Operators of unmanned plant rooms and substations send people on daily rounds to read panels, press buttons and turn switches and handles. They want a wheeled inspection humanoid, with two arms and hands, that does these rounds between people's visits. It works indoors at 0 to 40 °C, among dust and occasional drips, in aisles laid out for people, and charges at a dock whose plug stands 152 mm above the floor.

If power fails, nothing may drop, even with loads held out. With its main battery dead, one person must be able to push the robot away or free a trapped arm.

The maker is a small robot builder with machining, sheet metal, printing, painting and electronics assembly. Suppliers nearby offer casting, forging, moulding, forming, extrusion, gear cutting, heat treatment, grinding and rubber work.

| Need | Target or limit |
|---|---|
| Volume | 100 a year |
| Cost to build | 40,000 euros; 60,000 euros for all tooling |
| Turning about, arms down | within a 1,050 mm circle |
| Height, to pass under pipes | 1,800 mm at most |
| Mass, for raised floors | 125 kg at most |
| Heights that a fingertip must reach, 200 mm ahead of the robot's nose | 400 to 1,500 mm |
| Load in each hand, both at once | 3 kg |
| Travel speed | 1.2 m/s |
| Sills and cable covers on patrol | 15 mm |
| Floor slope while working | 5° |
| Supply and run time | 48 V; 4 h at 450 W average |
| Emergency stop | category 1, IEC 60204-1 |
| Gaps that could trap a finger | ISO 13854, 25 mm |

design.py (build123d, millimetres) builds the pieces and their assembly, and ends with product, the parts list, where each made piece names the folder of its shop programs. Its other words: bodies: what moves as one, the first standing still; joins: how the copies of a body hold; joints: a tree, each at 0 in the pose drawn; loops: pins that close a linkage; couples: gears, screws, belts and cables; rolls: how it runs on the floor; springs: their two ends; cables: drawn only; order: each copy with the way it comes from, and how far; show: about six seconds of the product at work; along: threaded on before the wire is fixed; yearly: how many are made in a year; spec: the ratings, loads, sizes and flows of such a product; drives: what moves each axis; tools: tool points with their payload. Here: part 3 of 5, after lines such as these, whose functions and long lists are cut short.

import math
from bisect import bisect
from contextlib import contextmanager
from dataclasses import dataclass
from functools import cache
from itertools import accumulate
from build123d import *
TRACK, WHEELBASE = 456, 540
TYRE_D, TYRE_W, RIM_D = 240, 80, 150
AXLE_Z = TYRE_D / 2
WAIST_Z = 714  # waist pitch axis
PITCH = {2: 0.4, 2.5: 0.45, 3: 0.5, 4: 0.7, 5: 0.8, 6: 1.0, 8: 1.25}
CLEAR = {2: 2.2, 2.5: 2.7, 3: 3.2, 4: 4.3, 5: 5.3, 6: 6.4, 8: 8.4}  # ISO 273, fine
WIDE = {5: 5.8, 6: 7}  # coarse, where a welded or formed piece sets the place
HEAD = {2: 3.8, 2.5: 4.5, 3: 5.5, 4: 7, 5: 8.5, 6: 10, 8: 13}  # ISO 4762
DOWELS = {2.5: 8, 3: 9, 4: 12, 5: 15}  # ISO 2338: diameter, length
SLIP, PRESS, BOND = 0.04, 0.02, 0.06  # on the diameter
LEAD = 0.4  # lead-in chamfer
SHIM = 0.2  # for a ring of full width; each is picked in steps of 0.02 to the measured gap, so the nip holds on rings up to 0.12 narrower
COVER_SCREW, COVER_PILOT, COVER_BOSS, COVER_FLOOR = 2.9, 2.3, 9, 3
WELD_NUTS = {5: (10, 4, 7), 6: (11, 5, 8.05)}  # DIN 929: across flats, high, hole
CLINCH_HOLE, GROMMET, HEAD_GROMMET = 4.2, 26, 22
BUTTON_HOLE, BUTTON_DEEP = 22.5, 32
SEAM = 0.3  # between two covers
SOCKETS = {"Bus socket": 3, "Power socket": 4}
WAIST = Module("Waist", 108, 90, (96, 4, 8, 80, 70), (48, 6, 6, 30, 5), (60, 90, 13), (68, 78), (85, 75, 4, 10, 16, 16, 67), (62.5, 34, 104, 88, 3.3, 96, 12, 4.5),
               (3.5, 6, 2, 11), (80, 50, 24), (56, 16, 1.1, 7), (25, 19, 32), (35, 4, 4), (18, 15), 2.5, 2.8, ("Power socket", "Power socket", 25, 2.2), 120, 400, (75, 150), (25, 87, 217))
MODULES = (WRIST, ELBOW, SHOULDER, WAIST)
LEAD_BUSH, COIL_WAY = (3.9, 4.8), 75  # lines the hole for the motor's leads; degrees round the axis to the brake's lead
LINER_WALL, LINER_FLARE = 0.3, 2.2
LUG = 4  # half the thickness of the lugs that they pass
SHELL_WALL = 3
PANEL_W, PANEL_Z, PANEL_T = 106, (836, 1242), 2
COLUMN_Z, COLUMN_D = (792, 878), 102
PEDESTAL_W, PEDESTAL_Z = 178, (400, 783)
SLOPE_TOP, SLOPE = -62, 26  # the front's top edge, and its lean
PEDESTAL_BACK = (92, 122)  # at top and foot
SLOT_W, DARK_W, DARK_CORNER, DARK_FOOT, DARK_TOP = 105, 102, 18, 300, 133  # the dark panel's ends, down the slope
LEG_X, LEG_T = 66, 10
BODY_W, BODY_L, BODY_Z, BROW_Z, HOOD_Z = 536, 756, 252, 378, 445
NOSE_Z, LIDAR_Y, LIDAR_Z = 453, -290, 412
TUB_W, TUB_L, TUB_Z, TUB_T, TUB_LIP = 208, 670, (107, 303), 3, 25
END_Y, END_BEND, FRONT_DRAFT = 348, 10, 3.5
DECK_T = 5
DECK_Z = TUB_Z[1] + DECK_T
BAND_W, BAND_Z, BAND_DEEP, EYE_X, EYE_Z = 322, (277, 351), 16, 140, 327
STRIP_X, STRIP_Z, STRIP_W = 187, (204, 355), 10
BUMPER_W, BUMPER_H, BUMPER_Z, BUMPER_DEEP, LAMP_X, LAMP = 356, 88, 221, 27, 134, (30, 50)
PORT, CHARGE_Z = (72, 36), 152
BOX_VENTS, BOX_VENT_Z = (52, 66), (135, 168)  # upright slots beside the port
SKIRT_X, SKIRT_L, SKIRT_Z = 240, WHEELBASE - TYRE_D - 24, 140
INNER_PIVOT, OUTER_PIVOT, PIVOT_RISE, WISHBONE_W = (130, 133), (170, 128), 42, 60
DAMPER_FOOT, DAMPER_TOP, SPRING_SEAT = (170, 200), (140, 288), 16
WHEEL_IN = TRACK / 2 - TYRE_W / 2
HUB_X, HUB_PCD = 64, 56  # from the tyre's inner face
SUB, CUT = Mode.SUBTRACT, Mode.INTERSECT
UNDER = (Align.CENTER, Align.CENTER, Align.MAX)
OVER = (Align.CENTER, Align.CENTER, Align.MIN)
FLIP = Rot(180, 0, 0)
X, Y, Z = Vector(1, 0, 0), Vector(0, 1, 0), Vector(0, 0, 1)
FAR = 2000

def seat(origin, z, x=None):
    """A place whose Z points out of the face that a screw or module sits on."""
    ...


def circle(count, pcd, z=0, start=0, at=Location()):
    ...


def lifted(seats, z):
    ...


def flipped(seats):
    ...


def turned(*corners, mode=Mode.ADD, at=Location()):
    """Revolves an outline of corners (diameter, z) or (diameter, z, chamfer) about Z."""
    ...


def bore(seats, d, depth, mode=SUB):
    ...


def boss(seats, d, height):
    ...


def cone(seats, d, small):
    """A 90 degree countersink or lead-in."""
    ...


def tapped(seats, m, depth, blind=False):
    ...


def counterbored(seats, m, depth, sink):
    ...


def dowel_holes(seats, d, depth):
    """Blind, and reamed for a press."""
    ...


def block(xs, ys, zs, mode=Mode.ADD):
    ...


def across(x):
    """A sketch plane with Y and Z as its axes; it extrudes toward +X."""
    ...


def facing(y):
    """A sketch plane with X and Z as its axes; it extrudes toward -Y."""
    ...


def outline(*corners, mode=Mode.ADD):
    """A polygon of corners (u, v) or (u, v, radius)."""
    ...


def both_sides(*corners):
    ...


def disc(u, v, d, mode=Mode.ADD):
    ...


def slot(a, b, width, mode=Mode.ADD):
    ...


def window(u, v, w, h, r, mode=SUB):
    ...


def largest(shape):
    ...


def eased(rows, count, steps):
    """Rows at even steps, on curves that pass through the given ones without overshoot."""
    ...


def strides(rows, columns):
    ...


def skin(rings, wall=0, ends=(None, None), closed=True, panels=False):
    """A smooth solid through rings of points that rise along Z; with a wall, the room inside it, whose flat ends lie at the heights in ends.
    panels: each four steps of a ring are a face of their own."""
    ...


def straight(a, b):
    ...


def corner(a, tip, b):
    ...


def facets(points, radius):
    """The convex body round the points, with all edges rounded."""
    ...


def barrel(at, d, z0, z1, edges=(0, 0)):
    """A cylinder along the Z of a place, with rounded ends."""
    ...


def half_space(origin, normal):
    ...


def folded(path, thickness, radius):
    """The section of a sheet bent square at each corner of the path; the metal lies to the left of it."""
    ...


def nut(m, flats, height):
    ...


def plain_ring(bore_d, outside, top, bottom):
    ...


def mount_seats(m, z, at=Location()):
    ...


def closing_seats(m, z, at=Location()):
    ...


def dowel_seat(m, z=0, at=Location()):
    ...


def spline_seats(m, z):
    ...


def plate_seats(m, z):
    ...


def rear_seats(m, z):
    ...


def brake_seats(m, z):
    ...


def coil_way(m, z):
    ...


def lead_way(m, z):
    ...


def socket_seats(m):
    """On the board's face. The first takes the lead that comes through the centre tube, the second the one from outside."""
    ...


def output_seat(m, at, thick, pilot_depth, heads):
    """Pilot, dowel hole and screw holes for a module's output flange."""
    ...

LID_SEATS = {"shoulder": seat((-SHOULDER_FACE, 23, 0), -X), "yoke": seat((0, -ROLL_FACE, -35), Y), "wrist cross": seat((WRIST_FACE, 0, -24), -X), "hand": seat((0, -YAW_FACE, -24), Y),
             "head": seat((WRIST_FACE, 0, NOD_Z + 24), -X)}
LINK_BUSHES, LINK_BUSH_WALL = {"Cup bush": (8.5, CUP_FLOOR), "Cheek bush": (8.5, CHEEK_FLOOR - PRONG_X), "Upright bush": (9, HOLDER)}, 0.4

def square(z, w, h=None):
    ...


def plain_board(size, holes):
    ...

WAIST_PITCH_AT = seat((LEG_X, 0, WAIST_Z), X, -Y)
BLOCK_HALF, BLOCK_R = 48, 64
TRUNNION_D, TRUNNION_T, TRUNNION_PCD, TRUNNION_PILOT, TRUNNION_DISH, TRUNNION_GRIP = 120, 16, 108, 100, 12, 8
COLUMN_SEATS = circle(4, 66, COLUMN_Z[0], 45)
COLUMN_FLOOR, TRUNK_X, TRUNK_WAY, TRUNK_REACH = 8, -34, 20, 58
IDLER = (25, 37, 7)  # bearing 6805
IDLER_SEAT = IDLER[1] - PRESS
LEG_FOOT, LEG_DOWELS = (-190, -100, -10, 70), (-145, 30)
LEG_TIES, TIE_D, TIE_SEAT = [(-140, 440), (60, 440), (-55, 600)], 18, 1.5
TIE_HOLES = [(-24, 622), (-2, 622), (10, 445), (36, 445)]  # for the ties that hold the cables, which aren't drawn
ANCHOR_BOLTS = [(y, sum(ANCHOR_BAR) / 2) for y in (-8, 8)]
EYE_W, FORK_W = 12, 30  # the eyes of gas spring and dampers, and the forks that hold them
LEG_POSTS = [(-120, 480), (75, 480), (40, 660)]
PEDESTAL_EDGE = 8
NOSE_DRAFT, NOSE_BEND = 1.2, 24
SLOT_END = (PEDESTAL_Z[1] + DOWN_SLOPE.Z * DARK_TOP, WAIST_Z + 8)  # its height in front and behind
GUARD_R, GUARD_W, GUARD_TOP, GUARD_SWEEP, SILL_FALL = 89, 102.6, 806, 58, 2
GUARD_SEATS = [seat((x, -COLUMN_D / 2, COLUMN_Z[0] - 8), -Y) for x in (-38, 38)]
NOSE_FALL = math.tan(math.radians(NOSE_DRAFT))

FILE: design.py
def make_waist_trunnion():
    """The idle side of the pitch axis."""
    neck, end = LEG_X - BLOCK_HALF, LEG_X - BLOCK_HALF + IDLER[2]
    with BuildPart() as p:
        turned((88, 0), (96, 0), (96, -2), (TRUNNION_PILOT - SLIP, -2, LEAD), (TRUNNION_PILOT - SLIP, 0), (TRUNNION_D, 0), (TRUNNION_D, TRUNNION_T, 0.5), (28.5, TRUNNION_T),
               (28.5, neck), (IDLER[0] + PRESS / 2, neck), (IDLER[0] + PRESS / 2, end, LEAD), (18, end, 1), (18, TRUNNION_DISH, 1.5), (88, TRUNNION_DISH, 2))
        counterbored(circle(4, TRUNNION_PCD, TRUNNION_T, 45), 5, TRUNNION_T, TRUNNION_T - TRUNNION_GRIP)
        with BuildSketch(Plane.XY.offset(-2)):
            window(0, -TRUNK_REACH / 2, TRUNK_WAY + 1, TRUNK_REACH, 5.2, Mode.ADD)
        extrude(amount=TRUNNION_DISH, mode=SUB)
    return p.part


@cache
def guard_body(wall):
    with BuildPart() as p:
        with BuildSketch(across(0)):
            disc(0, WAIST_Z, 2 * (GUARD_R - wall))
            outline(*both_sides((COLUMN_D / 2 + SHELL_WALL - wall, WAIST_Z), (COLUMN_D / 2 + SHELL_WALL - wall, GUARD_TOP - wall)))
        extrude(amount=GUARD_W / 2 - wall, both=True)
    return p.part


def make_waist_guard():
    """The front half of the drum; the rear one is alike."""
    with BuildPart() as p:
        add(guard_body(0))
        add(guard_body(SHELL_WALL), mode=SUB)
        with BuildSketch(across(0)):
            outline((-SEAM / 2, WAIST_Z), (-SEAM / 2, 900), (-100, 900), (-100, WAIST_Z - 100 * math.tan(math.radians(GUARD_SWEEP))))
            disc(0, WAIST_Z, TRUNNION_D + 1, SUB)
        extrude(amount=GUARD_W, both=True, mode=CUT)
        add([(s * Solid.make_cylinder(6.5, 40)) & guard_body(0) for s in GUARD_SEATS])
        bore(flipped(GUARD_SEATS), 4.5, SHELL_WALL)
        bore(flipped(lifted(GUARD_SEATS, SHELL_WALL)), 8.2, 40)
        bore([Pos(0, 0, GUARD_TOP)], COLUMN_D + 1, GUARD_TOP - COLUMN_Z[0] + 0.5)
        block((-FAR, FAR), (-14, 0), (COLUMN_Z[0] - 0.5, FAR), SUB)  # leaves no feather edge beside the column
    return p.part


def make_waist_column():
    foot, top = COLUMN_Z
    with BuildPart() as p:
        turned((20, foot - 2), (30 - SLIP, foot - 2, LEAD), (30 - SLIP, foot), (COLUMN_D, foot, 1), (COLUMN_D, top - 26), (WAIST.outer, top - 17), (WAIST.outer, top, 0.3),
               (WAIST.case, top, LEAD), (WAIST.case, foot + COLUMN_FLOOR), (20, foot + COLUMN_FLOOR))
        tapped(mount_seats(WAIST, top), WAIST.mount[1], 11, blind=True)
        bore(lifted(COLUMN_SEATS, COLUMN_FLOOR), CLEAR[6], COLUMN_FLOOR)
        bore([Pos(TRUNK_X, 0, foot + COLUMN_FLOOR)], TRUNK_WAY, COLUMN_FLOOR)
    return p.part


def leg_dowels(side):
    return [seat((side * (LEG_X + LEG_T / 2), y, DECK_Z), -Z) for y in LEG_DOWELS]


def leg(side):
    """A side plate of the pedestal's frame."""
    inner = side * LEG_X
    with BuildPart() as p:
        with BuildSketch(across(inner)):
            disc(0, WAIST_Z, 84)
            outline((-205, DECK_Z), (-205, 380, 30), (-37, WAIST_Z + 19.9), (20, WAIST_Z + 30), (70, 665, 30), (90, 480, 60), (90, DECK_Z))
            outline((-160, 350, 12), (-30, 350, 12), (-30, 415, 12), (-130, 415, 12), mode=SUB)
            outline((-95, 470, 12), (40, 470, 12), (25, 570, 12), (-50, 570, 12), mode=SUB)
        extrude(amount=side * LEG_T)
        outside = lambda points: [seat((inner + side * LEG_T, y, z), X * side) for y, z in points]
        bore(outside(LEG_TIES + ANCHOR_BOLTS), CLEAR[6], LEG_T)
        bore(outside(TIE_HOLES), 5.5, LEG_T)
        tapped(outside(LEG_POSTS), 4, LEG_T)
        tapped([seat((inner + side * LEG_T / 2, y, DECK_Z), -Z) for y in LEG_FOOT], 6, 17, blind=True)
        dowel_holes(leg_dowels(side), 5, 10)
        bore([seat((inner, y, z), X * -side) for y, z in LEG_TIES], TIE_D, TIE_SEAT)
        if side > 0:
            output_seat(WAIST, WAIST_PITCH_AT, LEG_T, LEG_T, "bored")
        else:
            face = seat((inner, 0, WAIST_Z), X)
            bore([face], IDLER_SEAT, IDLER[2])
            cone([face], IDLER_SEAT + 2 * LEAD, IDLER_SEAT)
            bore([face], IDLER[1] - 4, LEG_T)
    return p.part


def make_pedestal_drive_plate():
    return leg(1)


def make_pedestal_idler_plate():
    return leg(-1)


def post(d, length, m):
    with BuildPart() as p:
        turned((0, length), (d, length, 0.5), (d, 0, 0.5), (0, 0))
        tapped([Pos(0, 0, length), FLIP], m, 2 * m + 1, blind=True)
    return p.part


def make_pedestal_tie():
    return post(TIE_D - 2 * SLIP, 2 * (LEG_X + TIE_SEAT), 6)


@cache
def pedestal_body(side, wall):
    """Its flank is flat, with shallow bevels toward the front, the top and the back."""
    points, top, foot = [], PEDESTAL_Z[1], PEDESTAL_Z[0] - 25
    lean, rake = math.tan(math.radians(SLOPE)), (PEDESTAL_BACK[1] - PEDESTAL_BACK[0]) / (top - PEDESTAL_Z[0])
    for x, front, rest in ((-14, -14 * NOSE_FALL, -0.5), (66, 66 * NOSE_FALL, 4), (PEDESTAL_W / 2 - PEDESTAL_EDGE, 9, 11)):
        for z in (top - PEDESTAL_EDGE - rest, foot):
            points += [(side * x, SLOPE_TOP - (top - z) * lean + (PEDESTAL_EDGE + front) * math.hypot(1, lean), z),
                       (side * x, PEDESTAL_BACK[0] + (top - z) * rake - PEDESTAL_EDGE - rest, z)]
    return facets(points, PEDESTAL_EDGE - wall)


def pedestal_cover(side):
    with BuildPart() as p:
        add(pedestal_body(side, 0))
        block((side * SEAM / 2, side * FAR), (-FAR, FAR), (PEDESTAL_Z[0], FAR), CUT)
        add(pedestal_body(side, SHELL_WALL), mode=SUB)
        for way, z in zip((-1, 1), SLOT_END):
            block((-SLOT_W / 2, SLOT_W / 2), (0, way * FAR), (z, FAR), SUB)
        bore([seat((side * (PEDESTAL_W / 2 + 1), y, z), X * side) for y, z in LEG_POSTS], 4.5, 6)
    return p.part


def make_left_pedestal_cover():
    return pedestal_cover(1)


def make_right_pedestal_cover():
    return pedestal_cover(-1)


def make_waist_sill():
    """Closes the slot's front end round the drum, and sheds water outward."""
    low, front, half = SLOT_END[0], -130, SLOT_W / 2
    with BuildPart() as p:
        block((0, half + SHELL_WALL), (front, -60), (low - SHELL_WALL, WAIST_Z - 6))
        with BuildSketch(across(0)):
            outline((front, low), (-60, low + SILL_FALL), (-60, WAIST_Z), (front, WAIST_Z))
        extrude(amount=half, mode=SUB)
        bore([seat((SLOT_W, 0, WAIST_Z), X)], 2 * GUARD_R + 2, SLOT_W)
        add(pedestal_body(1, SHELL_WALL + 0.1), mode=CUT)
        mirror(about=Plane.YZ)
    return p.part


def make_pedestal_panel():
    with BuildPart() as p:
        with BuildSketch(facing(0)):
            w, low = DARK_W, -DARK_W * NOSE_FALL
            outline((-w, low), (0, 0, NOSE_BEND), (w, low), (w, low + PANEL_T), (0, PANEL_T, NOSE_BEND + PANEL_T), (-w, low + PANEL_T))
        extrude(amount=FAR)
        with BuildSketch():
            outline(*both_sides((DARK_W / 2, -DARK_FOOT, DARK_CORNER), (DARK_W / 2, -DARK_TOP - 1)))
        extrude(amount=10, both=True, mode=CUT)
    return p.part


# ================================================================ Chassis frame
AXLES = (-WHEELBASE / 2, WHEELBASE / 2)
WALL_X = TUB_W / 2
TUB_PATH = [(0, TUB_Z[0]), (WALL_X, TUB_Z[0]), (WALL_X, TUB_Z[1] - TUB_T), (WALL_X + TUB_LIP, TUB_Z[1] - TUB_T)]
END_PATH = [(-WALL_X - TUB_T, 48 - END_Y), (-WALL_X - TUB_T, -END_Y), (WALL_X + TUB_T, -END_Y), (WALL_X + TUB_T, 48 - END_Y)]
SKIRT_PATH = [(SKIRT_X, SKIRT_Z), (SKIRT_X, BODY_Z), (WALL_X + TUB_T, BODY_Z), (WALL_X + TUB_T, BODY_Z + 38)]
END_BOLTS = [(END_Y - 34, z) for z in (130, 180, 232)]
MOUNT_BOLTS, MOUNT_DOWELS, MOUNT_T = [(y, z) for y in (-22, 22) for z in (154, 222)], [(0, 154), (0, 222)], 12
SKIRT_BOLTS, SHELL_BOLTS = [(y, BODY_Z + 24) for y in (-110, 0, 110)], [(185, y) for y in (-80, 80)]
DECK_BOLTS = [(s * (WALL_X + 15), y) for s in (1, -1) for y in (-305, -95, 95, 305)]
BATTERY, BATTERY_HOLES = (184, 506, 136), (140, 390)  # with the rear tub end off, it slides out under the lower body
BATTERY_Y = 40  # behind the middle, against the weight of a bow
BATTERY_SEATS = [Pos(x, y) * FLIP for x, y in square(-BATTERY_Y, *BATTERY_HOLES)]
BEAM, BEAM_WALL, BEAM_X = (50, 30, 200), 2, 70
CHARGE_AT = seat((0, -END_Y, CHARGE_Z), -Y, X)
CHARGE_HOLES = circle(2, PORT[0] - 9)
HOOD_POSTS = [(x, y) for x in (-92, 92) for y in (146, 236)]
HOOD_LEG = (140, -184)
LIDAR_HOLES, LIDAR_SHEET = (36, 48), 2
LIDAR_PATH = [(8, LIDAR_Z - LIDAR_SHEET), (38, LIDAR_Z - LIDAR_SHEET), (38, DECK_Z), (66, DECK_Z)]
LIDAR_FEET = [(x, LIDAR_Y + y) for x in (-56, 56) for y in (-18, 18)]
POWER_Y, POWER_BOARD, POWER_HOLES = 195, (164, 124), (152, 112)
# Units on the deck, all clear of what may drip down the pedestal: width, length, height, places
DECK_UNITS = {"Wheel controller": (70, 140, 36, [(-162, 0), (162, 0)]), "Contactor": (46, 50, 58, [(-130, 166), (130, 166)]),
              "Charge relay": (30, 34, 32, [(-124, 244), (124, 244)]), "Converter": (76, 120, 32, [(-194, 215)]), "Safety relay": (46, 90, 50, [(190, 225)]),
              "Radio stop": (40, 56, 24, [(205, 126)]), "Rescue battery": (70, 96, 42, [(-195, -192)])}
EAR, EAR_T = 9, 3.5  # their mounting ears
WHEEL_LEAD, LAMP_LEAD, SUPPLY_Y, CHARGE_X = (150, 111), (146, 322), 312, 56
# Grommets in the deck: hole, places. Those over the wheel wells close tight round their leads.
DECK_WAYS = {"Grommet": (GROMMET, [(x, SUPPLY_Y) for x in (-CHARGE_X, 0, CHARGE_X)]),
             "Wheel grommet": (14, square(0, 2 * WHEEL_LEAD[0], 2 * WHEEL_LEAD[1])), "Lamp grommet": (11, square(0, 2 * LAMP_LEAD[0], 2 * LAMP_LEAD[1]))}
DECK_GAP, DECK_SQUEEZE, DECK_FRONT, DECK_SEAL_H, DRAINS = 6, 1.5, -352, 10, square(0, 430, 100)


def side_seats(points, y=0, inside=False):
    """On both walls of the tub, facing out or in."""
    return [seat((s * (WALL_X - TUB_T * inside), y + v, z), X * (-s if inside else s)) for s in (1, -1) for v, z in points]


# Where the weld nuts sit
TUB_NUTS = {5: [s for s in side_seats(both_sides(*END_BOLTS) + SKIRT_BOLTS, inside=True) if s.position.X > 0] + [Pos(x, y, TUB_Z[1] - TUB_T) * FLIP for x, y in DECK_BOLTS[:4]],
            6: [s for y in AXLES for s in side_seats(MOUNT_BOLTS, y, True)[:4]]}
END_NUTS = {5: [seat((x, TUB_T - END_Y, BUMPER_Z), Y) for x in (-BEAM_X, BEAM_X)]}
SKIRT_NUTS = {5: [Pos(x, y, BODY_Z - TUB_T) * FLIP for x, y in SHELL_BOLTS]}


def nut_holes(nuts):
    for m, seats in nuts.items():
        bore(seats, WELD_NUTS[m][2], TUB_T)


def make_tub_half():
    """Two of them, MIG welded along the middle of the floor, make the battery tub."""
    with BuildPart() as p:
        with BuildSketch(facing(TUB_L / 2)):
            folded(TUB_PATH, TUB_T, TUB_T)
        extrude(amount=TUB_L)
        bore([s for y in AXLES for s in side_seats(MOUNT_DOWELS, y)], 4.2, TUB_T)
        nut_holes(TUB_NUTS)
        bore([Pos(x, y, TUB_Z[0] + TUB_T) for x, y in square(0, *BATTERY_HOLES)], WIDE[6], TUB_T)
    return p.part


def make_tub_end():
    with BuildPart() as p:
        with BuildSketch(Plane.XY.offset(TUB_Z[0])):
            folded(END_PATH, TUB_T, END_BEND)
        extrude(amount=BODY_Z - 2 - TUB_Z[0])
        bore(lifted(side_seats([(-y, z) for y, z in END_BOLTS]), TUB_T), WIDE[5], TUB_T)
        with BuildSketch(facing(TUB_T - END_Y)):
            window(0, CHARGE_Z, PORT[0] - 20, PORT[1] - 8, 2, Mode.ADD)
            slot((-64, 125), (64, 125), 3.5)
            for x in BOX_VENTS:
                slot(*((x, z) for z in BOX_VENT_Z), 3.5)
        extrude(amount=TUB_T, mode=SUB)
        tapped([CHARGE_AT * s for s in CHARGE_HOLES], 3, TUB_T)
        nut_holes(END_NUTS)
    return p.part


def make_skirt():
    """The side panel between two wheels, which also carries the lower body."""
    with BuildPart() as p:
        with BuildSketch(facing(SKIRT_L / 2)):
            folded(SKIRT_PATH, TUB_T, TUB_T)
        extrude(amount=SKIRT_L)
        bore(lifted(side_seats(SKIRT_BOLTS), TUB_T), WIDE[5], TUB_T)
        nut_holes(SKIRT_NUTS)
    return p.part


def unit_holes(name):
    return [Pos(0, s * (DECK_UNITS[name][1] + EAR) / 2, 0) for s in (1, -1)]


@cache
def deck_outline(gap):
    """So far inside the lower body's wall and the fascia's trough."""
    with BuildSketch() as s:
        add(Pos(0, 0, -TUB_Z[1]) * (lower_body(SHELL_WALL) & Plane.XY.offset(TUB_Z[1])).face())
        outline(*both_sides((FAR, DECK_FRONT), (FAR, FAR)), mode=CUT)
        offset(amount=-gap)
    return s.sketch


def make_deck():
    """It reaches the lower body's wall all round, and so roofs the wheel wells."""
    with BuildPart() as p:
        with BuildSketch(Plane.XY.offset(TUB_Z[1])):
            add(deck_outline(DECK_GAP))
        extrude(amount=DECK_T)
        on = lambda points: [Pos(x, y, DECK_Z) for x, y in points]
        for hole, places in DECK_WAYS.values():
            bore(on(places), hole, DECK_T)
        bore(on(DECK_BOLTS + HOOD_POSTS + DRAINS), WIDE[5], DECK_T)
        bore(on(both_sides(HOOD_LEG)), 4.2, DECK_T)
        bore(on([(s * (LEG_X + LEG_T / 2), y) for s in (1, -1) for y in LEG_FOOT]), CLEAR[6], DECK_T)
        bore(flipped(leg_dowels(1) + leg_dowels(-1)), 5.1, DECK_T)
        tapped(on(LIDAR_FEET) + [at * s for name, unit in DECK_UNITS.items() for at in on(unit[3]) for s in unit_holes(name)], 4, DECK_T)
        tapped(on(square(POWER_Y, *POWER_HOLES)), 3, DECK_T)
    return p.part


def make_deck_seal():
    """Clipped round the deck's edge; its hollow bulb is drawn free, reaching into the wall that squeezes it, and solid."""
    with BuildPart() as p:
        with BuildSketch(Plane.XY.offset(TUB_Z[1])):
            add(deck_outline(-DECK_SQUEEZE))
            add(deck_outline(DECK_GAP), mode=SUB)
        extrude(amount=DECK_SEAL_H)
    return p.part


def make_hood_post():
    return post(16, HOOD_Z - SHELL_WALL - DECK_Z, 5)


def make_lidar_bracket():
    """One of two legs."""
    with BuildPart() as p:
        with BuildSketch(facing(31)):
            folded(LIDAR_PATH, LIDAR_SHEET, LIDAR_SHEET)
        extrude(amount=62)
        bore([Pos(x, y - LIDAR_Y, DECK_Z + LIDAR_SHEET) for x, y in LIDAR_FEET], CLEAR[4], LIDAR_SHEET)
        bore([Pos(x, y, LIDAR_Z) for x, y in square(0, *LIDAR_HOLES)], CLEAR[3], LIDAR_SHEET)
    return p.part


def make_bumper_beam():
    deep, high, length = BEAM
    with BuildPart() as p:
        with BuildSketch(across(-length / 2)):
            Rectangle(deep, high)
            Rectangle(deep - 2 * BEAM_WALL, high - 2 * BEAM_WALL, mode=SUB)
        extrude(amount=length)
        bore([seat((x, deep / 2, 0), Y) for x in (-BEAM_X, BEAM_X)], WIDE[5], 2)
        bore([seat((x, -deep / 2, 0), -Y) for x in (-BEAM_X, BEAM_X)], 12, 2)
    return p.part


def make_battery():
    with BuildPart() as p:
        with BuildSketch():
            RectangleRounded(*BATTERY[:2], 8)
        extrude(amount=BATTERY[2])
        tapped(BATTERY_SEATS, 6, 12)
        block((-25, 25), (BATTERY[1] / 2, BATTERY[1] / 2 + 30), (BATTERY[2] - 40, BATTERY[2] - 10))  # its socket, which faces up
    return p.part


def deck_unit(name):
    w, length, h = DECK_UNITS[name][:3]
    with BuildPart() as p:
        with BuildSketch():
            RectangleRounded(w, length + 2 * EAR, 4)
        extrude(amount=EAR_T)
        with BuildSketch():
            RectangleRounded(w, length, 20 if name == "Contactor" else 3)
        extrude(amount=h)
        bore(lifted(unit_holes(name), EAR_T), CLEAR[4], EAR_T)
    return p.part


def make_wheel_controller():
    return deck_unit("Wheel controller")

def make_contactor():
    return deck_unit("Contactor")


def make_converter():
    return deck_unit("Converter")


def make_safety_relay():
    return deck_unit("Safety relay")


def make_rescue_battery():
    return deck_unit("Rescue battery")


def make_charge_relay():
    return deck_unit("Charge relay")


def make_radio_stop():
    return deck_unit("Radio stop")


def make_power_board():
    return plain_board(POWER_BOARD, POWER_HOLES)


def make_lidar():
    with BuildPart() as p:
        with BuildSketch():
            RectangleRounded(65, 65, 10)
        extrude(amount=33)
        tapped([Pos(x, y) * FLIP for x, y in square(0, *LIDAR_HOLES)], 3, 7)
        boss([Pos(0, 0, 33)], 50, 14)
        add(barrel(Location(), 42, 47, 70, (0, 20)))
    return p.part


def make_charge_port():
    with BuildPart() as p:
        with BuildSketch():
            RectangleRounded(*PORT, 3)
        extrude(amount=6)
        with BuildSketch():
            RectangleRounded(PORT[0] - 21, PORT[1] - 9, 2)
        extrude(amount=-22)
        with Locations(*[(x, 0, 6) for x in (-18, -9, 0, 9, 18)]):
            Box(6, 20, 8, align=UNDER, mode=SUB)
        counterbored(lifted(CHARGE_HOLES, 6), 3, 6, 3)
    return p.part


def panel_switch(head, high):
    """For a 22.5 mm panel hole, IEC 60947-5-1."""
    with BuildPart() as p:
        turned((0, high), (head, high, 3), (head, high - 8), (24, high - 8), (24, 4), (30, 4), (30, 0), (22, 0), (22, -14), (20, -14), (20, -BUTTON_DEEP), (0, -BUTTON_DEEP))
    return p.part


def make_stop_button():
    return panel_switch(40, 26)


def make_switch_nut():
    return nut(22, 28, 5)


def make_tow_switch():
    return panel_switch(28, 13)


def make_arm_release_switch():
    return panel_switch(28, 16)


def make_main_switch():
    return panel_switch(26, 14)


# ================================================================ Wheels and suspension, drawn for the left side about one axle
ARM_WAY = Vector(OUTER_PIVOT[0] - INNER_PIVOT[0], 0, OUTER_PIVOT[1] - INNER_PIVOT[1])
DAMPER_WAY = Vector(DAMPER_TOP[0] - DAMPER_FOOT[0], 0, DAMPER_TOP[1] - DAMPER_FOOT[1])
PIVOT_BOSS, WISHBONE_CHEEK = 20, 10
CROSSBAR_W, CROSSBAR_H = 10, 12  # between a wishbone's cheeks
BUSH_L, BUSH_FLANGE = 12, (15, 1)
HUB_W = WISHBONE_W - 2 * BUSH_FLANGE[1] - 0.4
MOTOR_BOLTS = [(y, AXLE_Z + z) for y in (-12, 12) for z in (-28, 28)]
KNUCKLE_X, KNUCKLE_FOOT, KNUCKLE_SINK = OUTER_PIVOT[0] - PIVOT_BOSS / 2, 83, 13
SKID_T, SKID_SCREWS = 3, [(168, 96), (181, 108)]
SPRING_D, SPRING_WIRE, SPRING_COILS, SPRING_FREE = 33, 4.5, 5.5, 68.6  # 32 N/mm; as fitted 245 N, which is 220 N at the wheel
DAMPER_TUBE = 55
BUMP, DROOP = 17, 6  # the damper's stroke each way: the wheel rises 18 and drops 7, and moves less than 2 sideways


def pivots(point):
    return [point, (point[0], point[1] + PIVOT_RISE)]


def bush_seats(points):
    return [seat((x, s * HUB_W / 2, z), Y * s) for x, z in points for s in (1, -1)]


def pivot_holes(points, fork):
    bore(bush_seats(points)[::2], 10, HUB_W)
    cone(bush_seats(points), 10 + 2 * LEAD, 10)
    bore([seat((fork[0], FORK_W / 2, fork[1]), Y)], 8.02, FORK_W)


def mount_dowels():
    return [seat((WALL_X, y, z), -X) for y, z in MOUNT_DOWELS]


def make_suspension_mount():
    (x, low), (_, high) = pivots(INNER_PIVOT)
    r, (top_x, top_z), face = PIVOT_BOSS / 2, DAMPER_TOP, WALL_X + MOUNT_T
    with BuildPart() as p:
        with BuildSketch(facing(HUB_W / 2)):
            outline((WALL_X, low - r), (x + r, low - r, r - 0.1), (x + r, high + r, r - 1), (face, high + 20, 10), (face, top_z - 46), (WALL_X, top_z - 46))
        extrude(amount=HUB_W)
        with BuildSketch(facing(FORK_W / 2)):
            outline((WALL_X, top_z - 46), (face, top_z - 46), (face, top_z - 22, 7), (top_x + 12, top_z - 4, 6), (top_x + 12, top_z + 10, 6), (WALL_X, top_z + 10, 6))
        extrude(amount=FORK_W)
        block((WALL_X, FAR), (-EYE_W / 2, EYE_W / 2), (top_z - 20, FAR), SUB)
        pivot_holes(pivots(INNER_PIVOT), DAMPER_TOP)
        bore([seat((face, y, z), X) for y, z in MOUNT_BOLTS], CLEAR[6], MOUNT_T)
        bore([seat((face, y, z), -X) for y, z in MOUNT_BOLTS], HEAD[6] + 0.6, 40)
        dowel_holes(mount_dowels(), 4, 8)
    return p.part


def skid_seats(side, lift=0):
    return [seat((x, side * (HUB_W / 2 + lift), z), Y * side) for x, z in SKID_SCREWS]


def make_knuckle():
    x, high = pivots(OUTER_PIVOT)[1]
    r, top = PIVOT_BOSS / 2, DAMPER_FOOT[1]
    with BuildPart() as p:
        with BuildSketch(facing(HUB_W / 2)):
            outline((KNUCKLE_X, KNUCKLE_FOOT, 3), (WHEEL_IN, KNUCKLE_FOOT, 1), (WHEEL_IN, high + 16), (KNUCKLE_X, high + 16))
        extrude(amount=HUB_W)
        with BuildSketch(facing(FORK_W / 2), facing(-EYE_W / 2)):
            outline((KNUCKLE_X, high + 16), (x + r, high + 16), (x + r, top + r, r - 1), (KNUCKLE_X, top + r, r - 1))
        extrude(amount=(FORK_W - EYE_W) / 2)
        pivot_holes(pivots(OUTER_PIVOT), DAMPER_FOOT)
        counterbored([seat((KNUCKLE_X, y, z), -X) for y, z in MOTOR_BOLTS], 6, WHEEL_IN - KNUCKLE_X, KNUCKLE_SINK)
        bore([pilot := seat((WHEEL_IN, 0, AXLE_Z), X)], 16, 4)
        cone([pilot], 16 + 2 * LEAD, 16)
        tapped(skid_seats(1) + skid_seats(-1), 5, 8.5, blind=True)
    return p.part


def make_stone_guard():
    """The sloping plate on a knuckle's leading face, which shields the lower pivots."""
    with BuildPart() as p:
        with BuildSketch(facing(SKID_T / 2)):
            outline((WHEEL_IN - 1, KNUCKLE_FOOT + 2, 3), (WHEEL_IN - 1, 115, 3), (KNUCKLE_X, 115), (138, 103, 2), (KNUCKLE_X + 4, KNUCKLE_FOOT + 2, 8))
            for x, z in SKID_SCREWS:
                disc(x, z, CLEAR[5], SUB)
        extrude(amount=SKID_T)
    return p.part


def make_wishbone():
    """From pivot to pivot along X. Shoulder screws pass its front cheek and are screwed into the rear one."""
    length, half = ARM_WAY.length, WISHBONE_W / 2
    with BuildPart() as p:
        with BuildSketch(facing(-half), facing(half + WISHBONE_CHEEK)):
            slot((0, 0), (length, 0), PIVOT_BOSS)
        extrude(amount=WISHBONE_CHEEK)
        block(((length - CROSSBAR_W) / 2, (length + CROSSBAR_W) / 2), (-half, half), (-CROSSBAR_H / 2, CROSSBAR_H / 2))
        bore([seat((x, -half - WISHBONE_CHEEK, 0), -Y) for x in (0, length)], 8.02, WISHBONE_CHEEK)
        tapped([seat((x, half, 0), -Y) for x in (0, length)], 6, WISHBONE_CHEEK)
    return p.part


def make_pivot_bush():
    """Its flange takes the wishbone's thrust."""
    with BuildPart() as p:
        turned((8.02, BUSH_FLANGE[1], 0.5), BUSH_FLANGE, (BUSH_FLANGE[0], 0), (10.03, 0), (10.03, -BUSH_L, LEAD), (8.02, -BUSH_L, 0.3))
    return p.part


def make_lock_nut_m6():
    return nut(6, 10, 7)


def eye(z):
    with BuildSketch(facing(EYE_W / 2 - 0.2)) as s:
        disc(0, z, 16)
        disc(0, z, 8.02, SUB)
    extrude(s.sketch, EYE_W - 0.4)


def make_damper_body():
    with BuildPart() as p:
        turned((0, 6), (10, 6), (10, SPRING_SEAT - 3), (SPRING_D, SPRING_SEAT - 3), (SPRING_D, SPRING_SEAT), (20, SPRING_SEAT), (20, DAMPER_TUBE), (8.1, DAMPER_TUBE),
               (8.1, SPRING_SEAT), (0, SPRING_SEAT))
        eye(0)
    return p.part


def make_damper_rod():
    top = DAMPER_WAY.length
    with BuildPart() as p:
        turned((0, top - 6), (10, top - 6), (10, top - SPRING_SEAT + 3), (SPRING_D, top - SPRING_SEAT + 3), (SPRING_D, top - SPRING_SEAT), (20, top - SPRING_SEAT),
               (20, DAMPER_TUBE + BUMP), (8, DAMPER_TUBE + BUMP), (8, 35), (0, 35))
        eye(top)
    return p.part


def make_suspension_spring():
    return plain_ring(SPRING_D - 2 * SPRING_WIRE, SPRING_D, DAMPER_WAY.length - 2 * SPRING_SEAT, 0)


MOTOR_HOLES = [Pos(y, z - AXLE_Z) * FLIP for y, z in MOTOR_BOLTS]


def make_wheel_motor():
    """Along Z from the knuckle's face."""
    with BuildPart() as p:
        turned((0, -3), (16 - SLIP, -3, LEAD), (16 - SLIP, 0), (72, 0), (72, 8), (124, 8, 3), (124, 54, 3), (60.2, 54), (60.2, 44), (0, 44))
        tapped(MOTOR_HOLES, 6, 12)
    return p.part


def make_wheel_hub():
    with BuildPart() as p:
        turned((0, 44.2), (60, 44.2), (60, 54.5), (76, 54.5), (76, HUB_X), (30 - SLIP, HUB_X), (30 - SLIP, HUB_X + 4, LEAD), (0, HUB_X + 4))
        tapped(circle(4, HUB_PCD, HUB_X, 45), 8, 9.5)
    return p.part


def make_rim():
    with BuildPart() as p:
        turned((RIM_D - 8, 4, 1), (RIM_D, 4, 1), (RIM_D, TYRE_W - 6), (RIM_D + 12, TYRE_W - 6), (RIM_D + 12, TYRE_W - 2, 1), (RIM_D - 6, TYRE_W - 2), (RIM_D - 22, HUB_X + 6),
               (30, HUB_X + 6), (30, HUB_X, LEAD), (RIM_D - 8, HUB_X, 3))
        bore(circle(4, HUB_PCD, HUB_X + 6, 45), CLEAR[8], 6)
        bore(circle(8, 102, HUB_X + 6, 22.5), 20, 6)
    return p.part


def make_tyre():
    r, w, blocks = TYRE_D, TYRE_W, 30
    grooves = [c for z in (28, 40, 52) for c in ((r, z - 1.2), (r - 7, z - 1.2), (r - 7, z + 1.2), (r, z + 1.2))]
    with BuildPart() as p:
        turned((RIM_D + 0.1, 5), (RIM_D + 20, 1), (r - 46, 0), (r - 18, 2), (r - 5, 8), (r, 17), *grooves, (r, w - 17), (r - 5, w - 8), (r - 18, w - 2), (r - 46, w),
               (RIM_D + 20, w - 1), (RIM_D + 13, w - 6), (RIM_D + 0.1, w - 6))
        with Locations(*[s * Rot(14, 0, 0) for s in circle(blocks, r, 8, 6)], *[s * Rot(-14, 0, 0) for s in circle(blocks, r, w - 8)]):
            Box(13, 5, 32, mode=SUB)
    return p.part


# ================================================================ Body
FLAT_FRONT = 194
FRONT_LEAN = math.tan(math.radians(FRONT_DRAFT))
FRONT_FACE = Plane((0, -BODY_L / 2, BROW_Z), X, (0, -1, -FRONT_LEAN))  # Y runs up the lower body's front
# z, half width, front, rear, half width of the flat ends, length of the corners
HOOD_ROWS = [(366, 269, -379, 379, FLAT_FRONT, 112), (BROW_Z, BODY_W / 2, -BODY_L / 2, BODY_L / 2, FLAT_FRONT, 112), (386, 264.5, -370, 375, 188, 112), (399, 254, -332, 370, 165, 112),
             (420, 230, -250, 359, 130, 110), (438, 188, -165, 334, 105, 85), (HOOD_Z, 150, -112, 302, 100, 40)]
BODY_ROWS = [(BODY_Z, 222, 357, 184, 70), (253.2, 229.5, 364, 189, 76), (257, 235.5, 369, 193, 82)] + [
    (z, w, BODY_L / 2 - (BROW_Z - z) * FRONT_LEAN, FLAT_FRONT, c) for z, w, c in ((265, 240, 88), (280, 245.5, 94), (310, 254.5, 102), (350, 264, 109), (BROW_Z, BODY_W / 2, 112), (392, 269.5, 113))]
NOSE = [(31, -321, NOSE_Z - 6), (31, -200, NOSE_Z - 6), (72, -366, 374), (72, -200, 374)]
PLINTH = [(92, -222, 464), (92, -150, 464), (81, -284, 405), (175, -190, 418), (150, 40, 430)]
FENDER = [(172, -146, 449), (251, -146, 450), (250, -20, 450), (200, -20, 446), (255, -252, 382), (140, -252, 382), (255, 130, 382), (140, 130, 382)]
TAIL_FIN = [(204, 270, 464), (222, 275, 450), (246, 130, 384), (150, 130, 384), (236, 338, 384), (165, 338, 384)]
CREASE = 6
STOP_AT, SWITCH_AT, TOW_AT = (Pos(x, 272, HOOD_Z) for x in (0, 60, -60))
HATCH, HATCH_WINDOW, HATCH_T, GASKET_T = (0, 191, 206, 112, 10), (0, 191, 160, 92, 8), 3, 1  # over the fuses
ARCH_L, ARCH_Z = 132, 268  # room for each tyre to rise
FASCIA_LAP, FASCIA_WALL, STRIP_LEAD, STRIP_RIM, STRIP_BACK = 12, 2.5, 336, 2, 3
HOOD_WINDOW, FLOOR_WINDOW = (0, -49, PEDESTAL_W + 6, 340, 8), (0, 0, 330, 2 * END_Y + 6, 20)  # x, y, wide, long, corners
NOTCH = (BAND_W / 2 + 4, -END_Y - 5, BAND_Z[0] - 1)  # for the fascia: half its width, y, z
REAR_EYES = [Rot(0, 0, 180) * Location(FRONT_FACE) * Pos(x, 340 - BROW_Z) for x in (-170, 0, 170)]  # they watch the lidar's shadow
LIDAR_HOLE, EYE_HOLE, EYE_DEEP, LAMP_HOLE = 52, 18, 22, (LAMP[0] - 4, LAMP[1] - 4, 11)


def deck_ring(z, w, y0, y1, flat, cut):
    v = lambda x, y: Vector(x, y, z)
    return (straight(v(w, y0 + cut), v(w, y1 - cut)) + corner(v(w, y1 - cut), v(w, y1), v(flat, y1)) + straight(v(flat, y1), v(-flat, y1))
            + corner(v(-flat, y1), v(-w, y1), v(-w, y1 - cut)) + straight(v(-w, y1 - cut), v(-w, y0 + cut)) + corner(v(-w, y0 + cut), v(-w, y0), v(-flat, y0))
            + straight(v(-flat, y0), v(flat, y0)) + corner(v(flat, y0), v(w, y0), v(w, y0 + cut)))


@cache
def hood_body(wall):
    rows = eased(HOOD_ROWS, 30, [s ** 0.5 for s in strides(HOOD_ROWS, (1, 2))])
    with BuildPart() as p:
        add(skin([deck_ring(*r) for r in rows], wall, (HOOD_ROWS[0][0] - 2, HOOD_Z - wall), panels=True))
        for hump in (NOSE, PLINTH):
            add(facets([(s * x, y, z) for x, y, z in hump for s in (1, -1)], CREASE - wall))
        for s in (1, -1):
            add(facets([(s * x, y, z) for x, y, z in FENDER], CREASE - wall))
            add(facets([(s * x, y, z) for x, y, z in TAIL_FIN], CREASE - wall))
    return p.part


def make_hood():
    """The fuses are reached through its hatch. With its six screws out it slides up the pedestal, and bares the whole deck."""
    with BuildPart() as p:
        add(hood_body(0))
        block((-FAR, FAR), (-FAR, FAR), (BROW_Z + SEAM, FAR), CUT)
        add(hood_body(SHELL_WALL), mode=SUB)
        with BuildSketch(Plane.XY.offset(BROW_Z)):
            window(*HOOD_WINDOW, Mode.ADD)
            window(*HATCH_WINDOW, Mode.ADD)
            disc(0, LIDAR_Y, LIDAR_HOLE)
        extrude(amount=100, mode=SUB)
        bore([Pos(x, y, HOOD_Z + 1) for x, y in HOOD_POSTS], WIDE[5], 6)
        bore(lifted([STOP_AT, SWITCH_AT, TOW_AT], 1), BUTTON_HOLE, 6)
    return largest(p.part)


def hatch_sheet(thickness, *windows):
    with BuildPart() as p:
        with BuildSketch():
            window(*HATCH, Mode.ADD)
            for opening in windows:
                window(*opening)
            for x, y in HOOD_POSTS:
                disc(x, y, WIDE[5], SUB)
        extrude(amount=thickness)
    return p.part


def make_fuse_hatch():
    return hatch_sheet(HATCH_T)


def make_hatch_gasket():
    return hatch_sheet(GASKET_T, HATCH_WINDOW)


def make_hood_seal():
    """A sponge strip in the gap between the hood and the pedestal, which squeezes it by 0.6.."""
    with BuildPart() as p:
        with BuildSketch(Plane.XY.offset(PEDESTAL_Z[0])):
            window(*HOOD_WINDOW, Mode.ADD)
        extrude(amount=100)
        block((0, FAR), (-FAR, FAR), (0, FAR), CUT)
        add(hood_body(0), mode=CUT)
        add(Pos(0, 0, -10) * hood_body(0), mode=SUB)
        add(pedestal_body(1, 0.6), mode=SUB)
        mirror(about=Plane.YZ)
    return largest(p.part)


def make_hood_leg():
    """Bonded under a flank of the hood's plinth, and screwed from below the deck.."""
    a, b, c = (Vector(PLINTH[k]) - Vector(*HOOD_LEG, DECK_Z) for k in (0, 1, 3))
    up = (c - a).cross(b - a).normalized()
    with BuildPart() as p:
        Cylinder(8, 200, align=OVER)
        add(half_space(a + up * (CREASE - SHELL_WALL - 0.15), up), mode=SUB)
        bore([FLIP], COVER_PILOT, 17)
    return p.part


@cache
def lower_body(wall):
    rows = eased(BODY_ROWS, 28, [s ** 0.5 for s in strides(BODY_ROWS, (1, 2))])
    return skin([deck_ring(z, w, -y, y, flat, cut) for z, w, y, flat, cut in rows], wall, (BODY_Z + wall, BODY_ROWS[-1][0] + 2), panels=True)


def make_lower_body():
    with BuildPart() as p:
        add(lower_body(0))
        block((-FAR, FAR), (-FAR, FAR), (0, BROW_Z), CUT)
        add(lower_body(SHELL_WALL), mode=SUB)
        with BuildSketch(Plane.XY.offset(BODY_Z - 1)):
            window(*FLOOR_WINDOW, Mode.ADD)
        extrude(amount=10, mode=SUB)
        for s, axle in square(0, 2, WHEELBASE):
            block((0, s * FAR), (axle - ARCH_L / 2, axle + ARCH_L / 2), (0, ARCH_Z), SUB)
        block((-NOTCH[0], NOTCH[0]), (-FAR, NOTCH[1]), (NOTCH[2], FAR), SUB)
        bore([Location(FRONT_FACE) * Pos(s * STRIP_X, STRIP_LEAD - BROW_Z, 1) for s in (1, -1)], 5.5, 6)
        bore(lifted(REAR_EYES, 1), EYE_HOLE, 6)
        bore([Pos(s * x, y, BODY_Z + 5) for x, y in SHELL_BOLTS for s in (1, -1)], 6.5, 6)
    return largest(p.part)


def fascia_body(wall):
    """Seen from behind: a plate with a raised trough, which is the recessed band in front. Y is down from the brow."""
    top, foot, r = BAND_Z[1] - BROW_Z, BAND_Z[0] - BROW_Z + 5, 3
    points = [(s * x, y, z) for s in (1, -1) for x, y, z in ((BAND_W / 2 - r, -top + r - 1, -6), (BAND_W / 2 - r, -foot + 8, -6),
                                                             (BAND_W / 2 - r - 3, -top + r + 1, BAND_DEEP - r), (BAND_W / 2 - r - 3, -top + 42, BAND_DEEP - r))]
    with BuildPart() as p:
        block((-BAND_W / 2 - 40, BAND_W / 2 + 40), (-30, -foot + 40), (-20, wall))
        add(facets(points, r + wall))
    return p.part


def make_fascia():
    with BuildPart() as p:
        add(fascia_body(FASCIA_WALL))
        block((-NOTCH[0] - FASCIA_LAP, NOTCH[0] + FASCIA_LAP), (0.5, BROW_Z - BAND_Z[0] + 9), (0, 50), CUT)
        add(fascia_body(0), mode=SUB)
        bore([Pos(x, BROW_Z - EYE_Z, 30) for x in (-EYE_X, EYE_X)], EYE_HOLE, 20)
    return largest(p.part)


def make_range_sensor():
    with BuildPart() as p:
        turned((0, 1), (15, 1), (15, 2.5), (23, 2.5, 1), (23, 0), (17.8, 0), (17.8, -EYE_DEEP), (0, -EYE_DEEP))
    return p.part


def bumper_body(wall):
    with BuildPart() as p:
        for z in (-6, BUMPER_DEEP - wall):
            with BuildSketch(Plane.XY.offset(z)):
                SlotOverall(*(size - 0.6 * z - 2.09 * wall for size in (BUMPER_W, BUMPER_H)))
        loft()
        fillet(p.edges().group_by(Axis.Z)[-1], 6 - wall)
    return p.part


def make_bumper():
    with BuildPart() as p:
        add(bumper_body(0))
        block((-FAR, FAR), (-FAR, FAR), (0, FAR), CUT)
        add(bumper_body(SHELL_WALL), mode=SUB)
        with BuildSketch(Plane.XY.offset(BUMPER_DEEP - 4)):
            with Locations((-LAMP_X, 0), (LAMP_X, 0)):
                RectangleRounded(*LAMP_HOLE)
        extrude(amount=5, mode=SUB)
    return p.part


def make_lamp():
    with BuildPart() as p:
        with BuildSketch():
            RectangleRounded(*LAMP, 13)
        extrude(amount=2)
        chamfer(p.edges().group_by(Axis.Z)[-1], 1)
        with BuildSketch():
            RectangleRounded(LAMP[0] - 4.4, LAMP[1] - 4.4, 10.8)
        extrude(amount=-16)
    return p.part


def make_light_strip():
    """A lens along Y, with a channel behind for its LED strip."""
    length = STRIP_Z[1] - STRIP_Z[0]
    with BuildPart() as p:
        with BuildSketch():
            SlotOverall(length, STRIP_W, rotation=90)
        extrude(amount=7)
        fillet(p.edges().group_by(Axis.Z)[-1], 4)
        block((-2.6, 2.6), (6 - length / 2, length / 2 - 6), (0, 3), SUB)
    return p.part


def make_light_bezel():
    """The dark plate behind a light strip, which shows as a rim round it."""
    with BuildPart() as p:
        with BuildSketch():
            SlotOverall(STRIP_Z[1] - STRIP_Z[0] + 2 * STRIP_RIM, STRIP_W + 2 * STRIP_RIM, rotation=90)
            disc(0, STRIP_LEAD - sum(STRIP_Z) / 2, 4.5, SUB)
        extrude(amount=STRIP_BACK)
    return p.part


def make_led_strip():
    with BuildPart() as p:
        Box(5, STRIP_Z[1] - STRIP_Z[0] - 14, 2, align=UNDER)
    return p.part


# ================================================================ Where each copy goes, what holds it, and in which order
PIECES, PLACES, BODIES = {}, {}, {"frame": []}
JOINS, JOINTS, DRIVES, COUPLES, LOOPS, SPRINGS, CABLES, TOOLS = ([] for _ in range(8))
FITTED = {}  # joint: size, place of its housing and of its flange, and their bodies
ORDER = [[]]
WHITE, SILVER, DARK, BLACK = "#f1f1f0 paint", "#d4d5d7 paint", "#3d3e40 paint", "#18191b paint"


def xyz(v):
    return [round(c, 4) + 0.0 for c in (v.position if isinstance(v, Location) else v)]


def toward(at, way=Z):
    return (at * Pos(way)).position - at.position


def made(name, material, finish, **more):
    PIECES[name] = {"folder": name.lower().replace(" ", "_"), "material": material, "finish": finish, **more}


def bought(name, what, material, finish, grams, **more):
    PIECES[name] = {"bought": what, "material": material, "finish": finish, "grams": grams, **more}


def threads(seats, m, depth, male=False):
    return [{"male": male, "d": m, "pitch": PITCH.get(m, 1.5), "from": xyz(s), "to": xyz(s * Pos(0, 0, -depth))} for s in seats]


def place(piece, at, body):
    PLACES.setdefault(piece, []).append(at)
    name = f"{piece}-{len(PLACES[piece])}"
    BODIES.setdefault(body, []).append(name)
    return name


def step(names, way=None, travel=120):
    ORDER[-1].append({"put": names, **({"from": xyz(way), "travel": travel} if way is not None and ORDER[-1] else {})})


def put(piece, at, body, way=None, travel=120):
    step([name := place(piece, at, body)], way, travel)
    return name


def join(how, *names):
    JOINS.extend([names[0], other, how] for other in names[1:])


@contextmanager
def aside(name, way, travel=150):
    """What is put inside this block is built on the bench, and then comes in as one."""
    ORDER.append([])
    yield
    steps = ORDER.pop()
    ORDER[-1].append({"group": name, "steps": steps})
    ORDER[-1].append({"put": [f"@{name}"], **({"from": xyz(way), "travel": travel} if any("put" in s for s in ORDER[-1]) else {})})


def screws(kind, m, length, seats, body):
    piece = f"{kind} M{m}x{length}" if kind != "Tapping screw" else f"{kind} {m}x{length}"
    standard = {"Cap screw": "ISO4762", "Countersunk screw": "ISO10642", "Button screw": "ISO7380", "Tapping screw": "TAPPING"}[kind]
    PIECES[piece] = {"bought": f"{standard} {piece.split()[-1]}"}
    for way in dict.fromkeys(tuple(xyz(toward(s))) for s in seats):
        step([place(piece, s, body) for s in seats if tuple(xyz(toward(s))) == way], way, length + 2)


def standoffs(m, length, seats, body):
    piece = f"Standoff M{m}x{length}"
    bought(piece, f"hexagon spacer, male and female, M{m} x {length}", "brass C360", "nickel", round(length * m * m / 55, 1),
           threads=threads([Location()], m, m + 1, True) + threads([Pos(0, 0, length)], m, min(length - 1, 14)))
    step([place(piece, s, body) for s in seats], toward(seats[0]), 12)


def dowels(d, seats, sunk_in, owner, body):
    """Pressed so deep into their owner."""
    piece = f"Dowel {d}x{DOWELS[d]}"
    PIECES[piece] = {"bought": f"ISO2338 {d}x{DOWELS[d]}"}
    join("press", owner, *[put(piece, s, body, toward(s), 2 * DOWELS[d]) for s in lifted(seats, -sunk_in)])


def hinge(name, on, moves, at, axis, limits=None, now=0, **more):
    JOINTS.append({"name": name, "type": "hinge", "on": on, "moves": moves, "at": xyz(at), "axis": xyz(axis),
                   **({"range": [round(v - now, 2) for v in limits]} if limits else {}), **more})


# ---------------------------------------------------------------- Modules
def steel(outside, bore_d, length, fill=1.0):
    """Grams of a ring."""
    return round(math.pi / 4 * (outside ** 2 - bore_d ** 2) * length * 0.0078 * fill, 1)


for m in MODULES:
    n = m.name
    for part in ("bearing cap", "gear housing", "brake housing", "motor housing", "end plate"):
        made(f"{n} {part}", "aluminium 6061-T6", "black anodised aluminium")
    made(f"{n} output flange", "aluminium 7075-T6", "aluminium")
    made(f"{n} rotor shaft", "stainless steel 420", "stainless steel")
    for part in ("clamp ring", "centre tube"):
        made(f"{n} {part}", "stainless steel 303", "stainless steel")
    made(f"{n} driver board", "FR4", "green")
    roller = "cross-roller bearing {} x {} x {}".format(*m.roller)
    bought(f"{n} roller outer ring", roller, "bearing steel 100Cr6", "steel", steel(m.roller[1], m.race, m.roller[2], 0.9))
    bought(f"{n} roller inner ring", roller, "bearing steel 100Cr6", "steel", steel(m.race, m.roller[0], m.roller[2], 0.9))
    ball = f"sealed ball bearing {6700 + {12: 1, 15: 2, 17: 3, 25: 5}[m.shaft[0]]}, {m.shaft[0]} x {m.shaft[2]} x {m.BALL_W}"
    for part in ("ball outer ring", "ball inner ring"):
        bought(f"{n} {part}", ball, "bearing steel 100Cr6", "steel", steel(m.shaft[2], m.shaft[0], m.BALL_W, 0.4))
    for part, sizes in (("outer shim", (m.race + 2, m.roller[1])), ("inner shim", (m.roller[0], m.seal[0]))):
        bought(f"{n} {part}", "precision shim ring {:g} x {:g}, picked from 0.16 to 0.36 thick".format(*sizes), "spring steel", "steel", steel(*sizes[::-1], SHIM))
    gear = "strain wave reducer component set, hollow silk hat of the SHG-2A kind, size {}, {} N m rated, {} peak, ".format(*m.gear) + f"{m.ratio}:1"
    bought(f"{n} circular spline", gear, "alloy steel 42CrMo4", "steel", steel(m.spline[0], m.hat[0], m.spline[3], 0.9))
    bought(f"{n} flexspline", gear, "alloy steel 42CrMo4", "steel", round(steel(*m.hat[2:5], 0.92) + steel(m.hat[3], m.hat[0], 0.4) + steel(m.hat[0], m.hat[0] - 1, m.hat[1], 0.8), 1))
    bought(f"{n} wave generator", gear, "bearing steel 100Cr6", "steel", steel(m.hat[0], m.hub, m.spline[3], 0.7))
    motor = f"frameless brushless motor {m.stator[0]} x {m.stator[2]}, 48 V {m.watts} W"
    bought(f"{n} stator", motor, "electrical steel M270-35A", "copper", steel(*m.stator, 0.85))
    bought(f"{n} rotor", motor, "steel", "nickel", steel(m.stator[1], m.hub, m.stator[2] - 3, 0.85))
    holding = "spring-applied holding brake {} x {}, {} N m, 24 V {} W".format(*m.brake)  # once lifted, the driver holds it at half the voltage
    bought(f"{n} brake", holding, "steel", "zinc steel", steel(m.brake[0], m.land + 1, m.brake[1], 0.75), threads=threads(brake_seats(m, m.brake_z), 2, 5))
    bought(f"{n} brake disc", holding, "steel", "#6b5a48 plastic", steel(m.brake[0] - 4, m.collar, 1.5))
    bought(f"{n} motor ring", f"magnetic encoder ring {m.shaft[0]} x {m.shaft[0] + 11}, 18 bit", "steel", "#45403c plastic", steel(m.shaft[0] + 11, m.shaft[0], 1.2))
    bought(f"{n} output ring", f"magnetic encoder ring {m.tube[1] + 1} x {m.shaft[0] + 6}, 19 bit", "steel", "#45403c plastic", steel(m.shaft[0] + 6, m.tube[0], 0.9))
    bought(f"{n} output seal", "rotary lip seal {} x {} x 2.8".format(*m.seal), "rubber NBR", "black rubber", steel(m.seal[1], m.seal[0], 2.8, 0.15))
    for part, (d, outside, width) in (("shaft seal", (m.land, *m.lips[:2])), ("nose seal", (m.shaft[0], m.shaft[2], m.lips[2]))):
        bought(f"{n} {part}", f"rotary lip seal, G series, {d} x {outside} x {width}", "rubber NBR", "black rubber", steel(outside, d, width, 0.3))
    bought(f"{n} tube bush", f"wrapped plain bearing bush with PTFE lining, ISO 3547, {m.tube[0]} x {m.tube[0] + 2} x {m.BUSH_L}", "phosphor bronze", "bronze",
           steel(m.tube[0] + 2, m.tube[0], m.BUSH_L))
    bought(f"{n} coil sleeve", f"insulating sleeve 1.8 x {m.coil_hole}", "PA6", "white plastic", 0.2)
    bought(f"{n} tube liner", f"thin-wall nylon sleeve {m.tube[1] - 2 * LINER_WALL:g} x {m.tube[1]}, cut to length and flared warm", "PA6", "white plastic",
           steel(m.tube[1], m.tube[1] - 2 * LINER_WALL, -m.board_end, 0.15))
bought("Lead bush", "insulating cable bush {} x {}".format(*LEAD_BUSH), "PA6", "white plastic", 0.1)
for n, (hole, length) in LINK_BUSHES.items():
    bought(n, f"insulating cable bush {hole - 2 * LINK_BUSH_WALL:g} x {hole}, cut {length:g} long", "PA6", "white plastic", 0.1)
bought("Lead grip", "miniature tie saddle with a 2.5 cable tie", "PA6", "white plastic", 0.2)
for n, row in SOCKETS.items():
    bought(n, f"right-angle header with its keyed, latching crimp plug, Molex Micro-Fit+, 2 x {row} poles, 13 A a pole", "PA6-GF30", "black plastic", row + 0.5)


def module(m, joint, housing, output, fixed, turning, axis, limits, now, speed, reverse=False):
    """Builds a module on the bench; only the motor's halves, the rear bearing's outer ring and the small lead guides are bonded, so it comes apart again.
    Its housing lies at `housing` on the body `fixed`, its flange at `output` on the body `turning`."""
    n, spin, up = m.name, f"{joint} rotor", toward(housing)
    part = lambda piece, at, body, way=None: put(f"{n} {piece}", at, body, way, 110)

    def bearing(kind, z, inner_at, inner_body, way):
        rings = [place(f"{n} {kind} outer ring", housing * Pos(0, 0, z), fixed), place(f"{n} {kind} inner ring", inner_at * Pos(0, 0, z), inner_body)]
        step(rings, way, 110)
        return rings

    case = part("motor housing", housing, fixed)
    join("glue", case, coil := part("stator", housing, fixed, -up), part("coil sleeve", housing * coil_way(m, 0)[0], fixed, -up))
    with aside(f"{joint} tail", -up):
        plate = part("end plate", housing, fixed)
        join("glue", plate, put("Lead bush", housing * lead_way(m, m.plate_z)[0], fixed, up, 20))
        rear = bearing("ball", m.tail_z - m.BALL_W, housing, spin, up)
        with aside(f"{joint} shaft", up):
            shaft = part("rotor shaft", housing, spin)
            join("glue", shaft, magnets := part("rotor", housing, spin, -up))
            join("press", shaft, part("tube bush", housing, spin, -up))
        join("press", shaft, rear[1], part("motor ring", housing, spin, -up))
        join("glue", plate, rear[0])
    screws("Cap screw", 2, 8, [housing * s for s in flipped(plate_seats(m, m.board_z + m.RELIEF))], fixed)
    with aside(f"{joint} brake", up):
        join("press", part("brake housing", housing, fixed), part("shaft seal", housing, fixed, up))
        step([place(f"{n} brake", housing, fixed), place(f"{n} brake disc", housing, spin)], -up, 60)
        screws("Cap screw", 2, 8, [housing * s for s in brake_seats(m, m.crown_z)], fixed)
    hat = part("flexspline", housing, fixed, up)
    wave = part("wave generator", housing, spin, up)
    step(front := [place(f"{n} ball {half} ring", at * Pos(0, 0, m.nose_z), body) for half, at, body in (("outer", output, turning), ("inner", housing, spin))], up, 110)
    join("press", shaft, front[1])
    with aside(f"{joint} output", up):
        flange = part("output flange", output, turning)
        join("press", flange, part("nose seal", output, turning, -up), tube := part("centre tube", output, turning, -up))
        spline = part("circular spline", output, turning, -up)
        screws("Cap screw", m.spline[2], m.spline[4], [output * s for s in flipped(spline_seats(m, m.spline_end))], turning)
        gear_case = part("gear housing", housing, fixed, up)
        rollers = bearing("roller", m.roller_end, output, turning, up)
        part("inner shim", output, turning, up)
        join("press", flange, rollers[1], part("clamp ring", output, turning, up))
        join("press", gear_case, rollers[0])
        dowels(m.out[4], dowel_seat(m, 0, output), 2 * m.out[4], flange, turning)
    part("outer shim", housing, fixed, up)
    join("press", part("bearing cap", housing, fixed, up), part("output seal", housing, fixed, up))
    screws("Cap screw", m.mount[1], m.mount[4], [housing * s for s in closing_seats(m, m.head_z)], fixed)
    join("press", tube, part("output ring", output, turning, -up))
    with aside(f"{joint} board", -up):
        board = part("driver board", housing * Pos(0, 0, m.board_z) * FLIP, fixed)
        step(sockets := [place(name, housing * m.board_face * at, fixed) for name, at in socket_seats(m)], -up, 15)
        join("solder", board, *sockets)
        join("glue", board, put("Lead grip", housing * m.board_face * Pos(0, m.grip_y), fixed, -up, 15))
    screws("Cap screw", m.rear_screw, 12, [housing * s for s in flipped(rear_seats(m, m.board_end))], fixed)
    join("glue", tube, part("tube liner", output, turning, -up))

    FITTED[joint] = (m, housing, output, fixed, turning)
    hinge(joint, *((turning, fixed) if reverse else (fixed, turning)), housing, axis, limits, now)
    hinge(spin, fixed, spin, housing * Pos(0, 0, m.tail_z - m.BALL_W / 2), axis)
    COUPLES.append({"follows": spin, "drive": joint, "ratio": (m.ratio + 1) * (-1 if reverse else 1), "between": [wave, hat if reverse else spline], "unit": True})
    DRIVES.append({"joint": joint, "by": [coil, magnets], "rated": m.torque[0], "peak": m.torque[1], "speed": speed, "brake": True})


def mount(m, housing, body):
    screws("Cap screw", m.mount[1], m.mount[3], mount_seats(m, m.head_z, housing), body)


def lidded(piece, link, at, body, way=None, travel=120):
    """A link with the lid of its cable groove; the cable's bare contacts are threaded under it later."""
    with aside(f"{body} link", way, travel):
        join("glue", put(piece, at, body), put("Groove lid", lid := at * LID_SEATS[link], body, toward(lid), 3))


def bushed(piece, bushes, at, body, way=None):
    """A link with the bushes of its cable holes."""
    with aside(f"{body} link", way, 120):
        join("glue", put(piece, at, body), *[put(name, at * s, body, toward(at * s), 50) for name, s in bushes.items()])


def close(front, rear, at, body, points, y=0):
    put(front, at, body, toward(at, -Y), 60)
    put(rear, at, body, toward(at, Y), 60)
    screws("Tapping screw", COVER_SCREW, 19, [at * seat((x, y + LUG + COVER_FLOOR, z), Y) for x, z in points], body)


# ---------------------------------------------------------------- Chassis
HOME, HALF_TURN = Location(), Rot(0, 0, 180)
made("Tub half", "mild steel S235", DARK)
made("Tub end", "mild steel S235", DARK)
made("Skirt", "mild steel S235", WHITE)
made("Deck", "aluminium 5052-H32", "aluminium")
made("Lidar bracket", "aluminium 5052-H32", "aluminium")
made("Bumper beam", "mild steel S235", BLACK)
for n in ("Suspension mount", "Knuckle", "Wishbone", "Rim", "Waist block", "Waist trunnion", "Waist column"):
    made(n, "aluminium 6061-T6", BLACK)
for n in ("Hood post", "Pedestal tie", "Pedestal drive plate", "Pedestal idler plate", "Balancer anchor", "Balancer clevis", "Torso base", "Torso front plate", "Torso rear plate", "Neck plate", "Shoulder plate"):
    made(n, "aluminium 6061-T6", "aluminium")
made("Suspension spring", "spring steel", "blackened steel")
for n in ("Hood", "Lower body", "Fascia", "Left pedestal cover", "Right pedestal cover", "Chest shell", "Back shell"):
    made(n, "ABS", WHITE)
made("Bumper", "ABS", "#434446 paint")
made("Hood leg", "ABS", "black plastic")
for n in ("Waist guard", "Waist sill"):
    made(n, "ABS", BLACK)
made("Stone guard", "mild steel S235", BLACK)
made("Fuse hatch", "ABS", WHITE)
made("Hatch gasket", "rubber EPDM", "black rubber")
made("Light bezel", "acrylic", "black plastic")
made("Light strip", "resin", "#4aa6c9 plastic")  # translucent; the finish gives only its colour
made("Pedestal panel", "acrylic", "#222325 plastic")
made("Power board", "FR4", "green")
bought("Pivot bush", f"flanged plain bearing bush ISO 3547, 8 x 10 x {BUSH_L}", "phosphor bronze", "bronze", 4)
for length in (FORK_W, WISHBONE_W + WISHBONE_CHEEK):
    bought(f"Shoulder screw 8x{length}", f"shoulder screw ISO 7379, 8 x {length}, M6", "stainless steel 304", "stainless steel", 7 + 0.4 * length, threads=threads([Pos(0, 0, -length)], 6, 10, True))
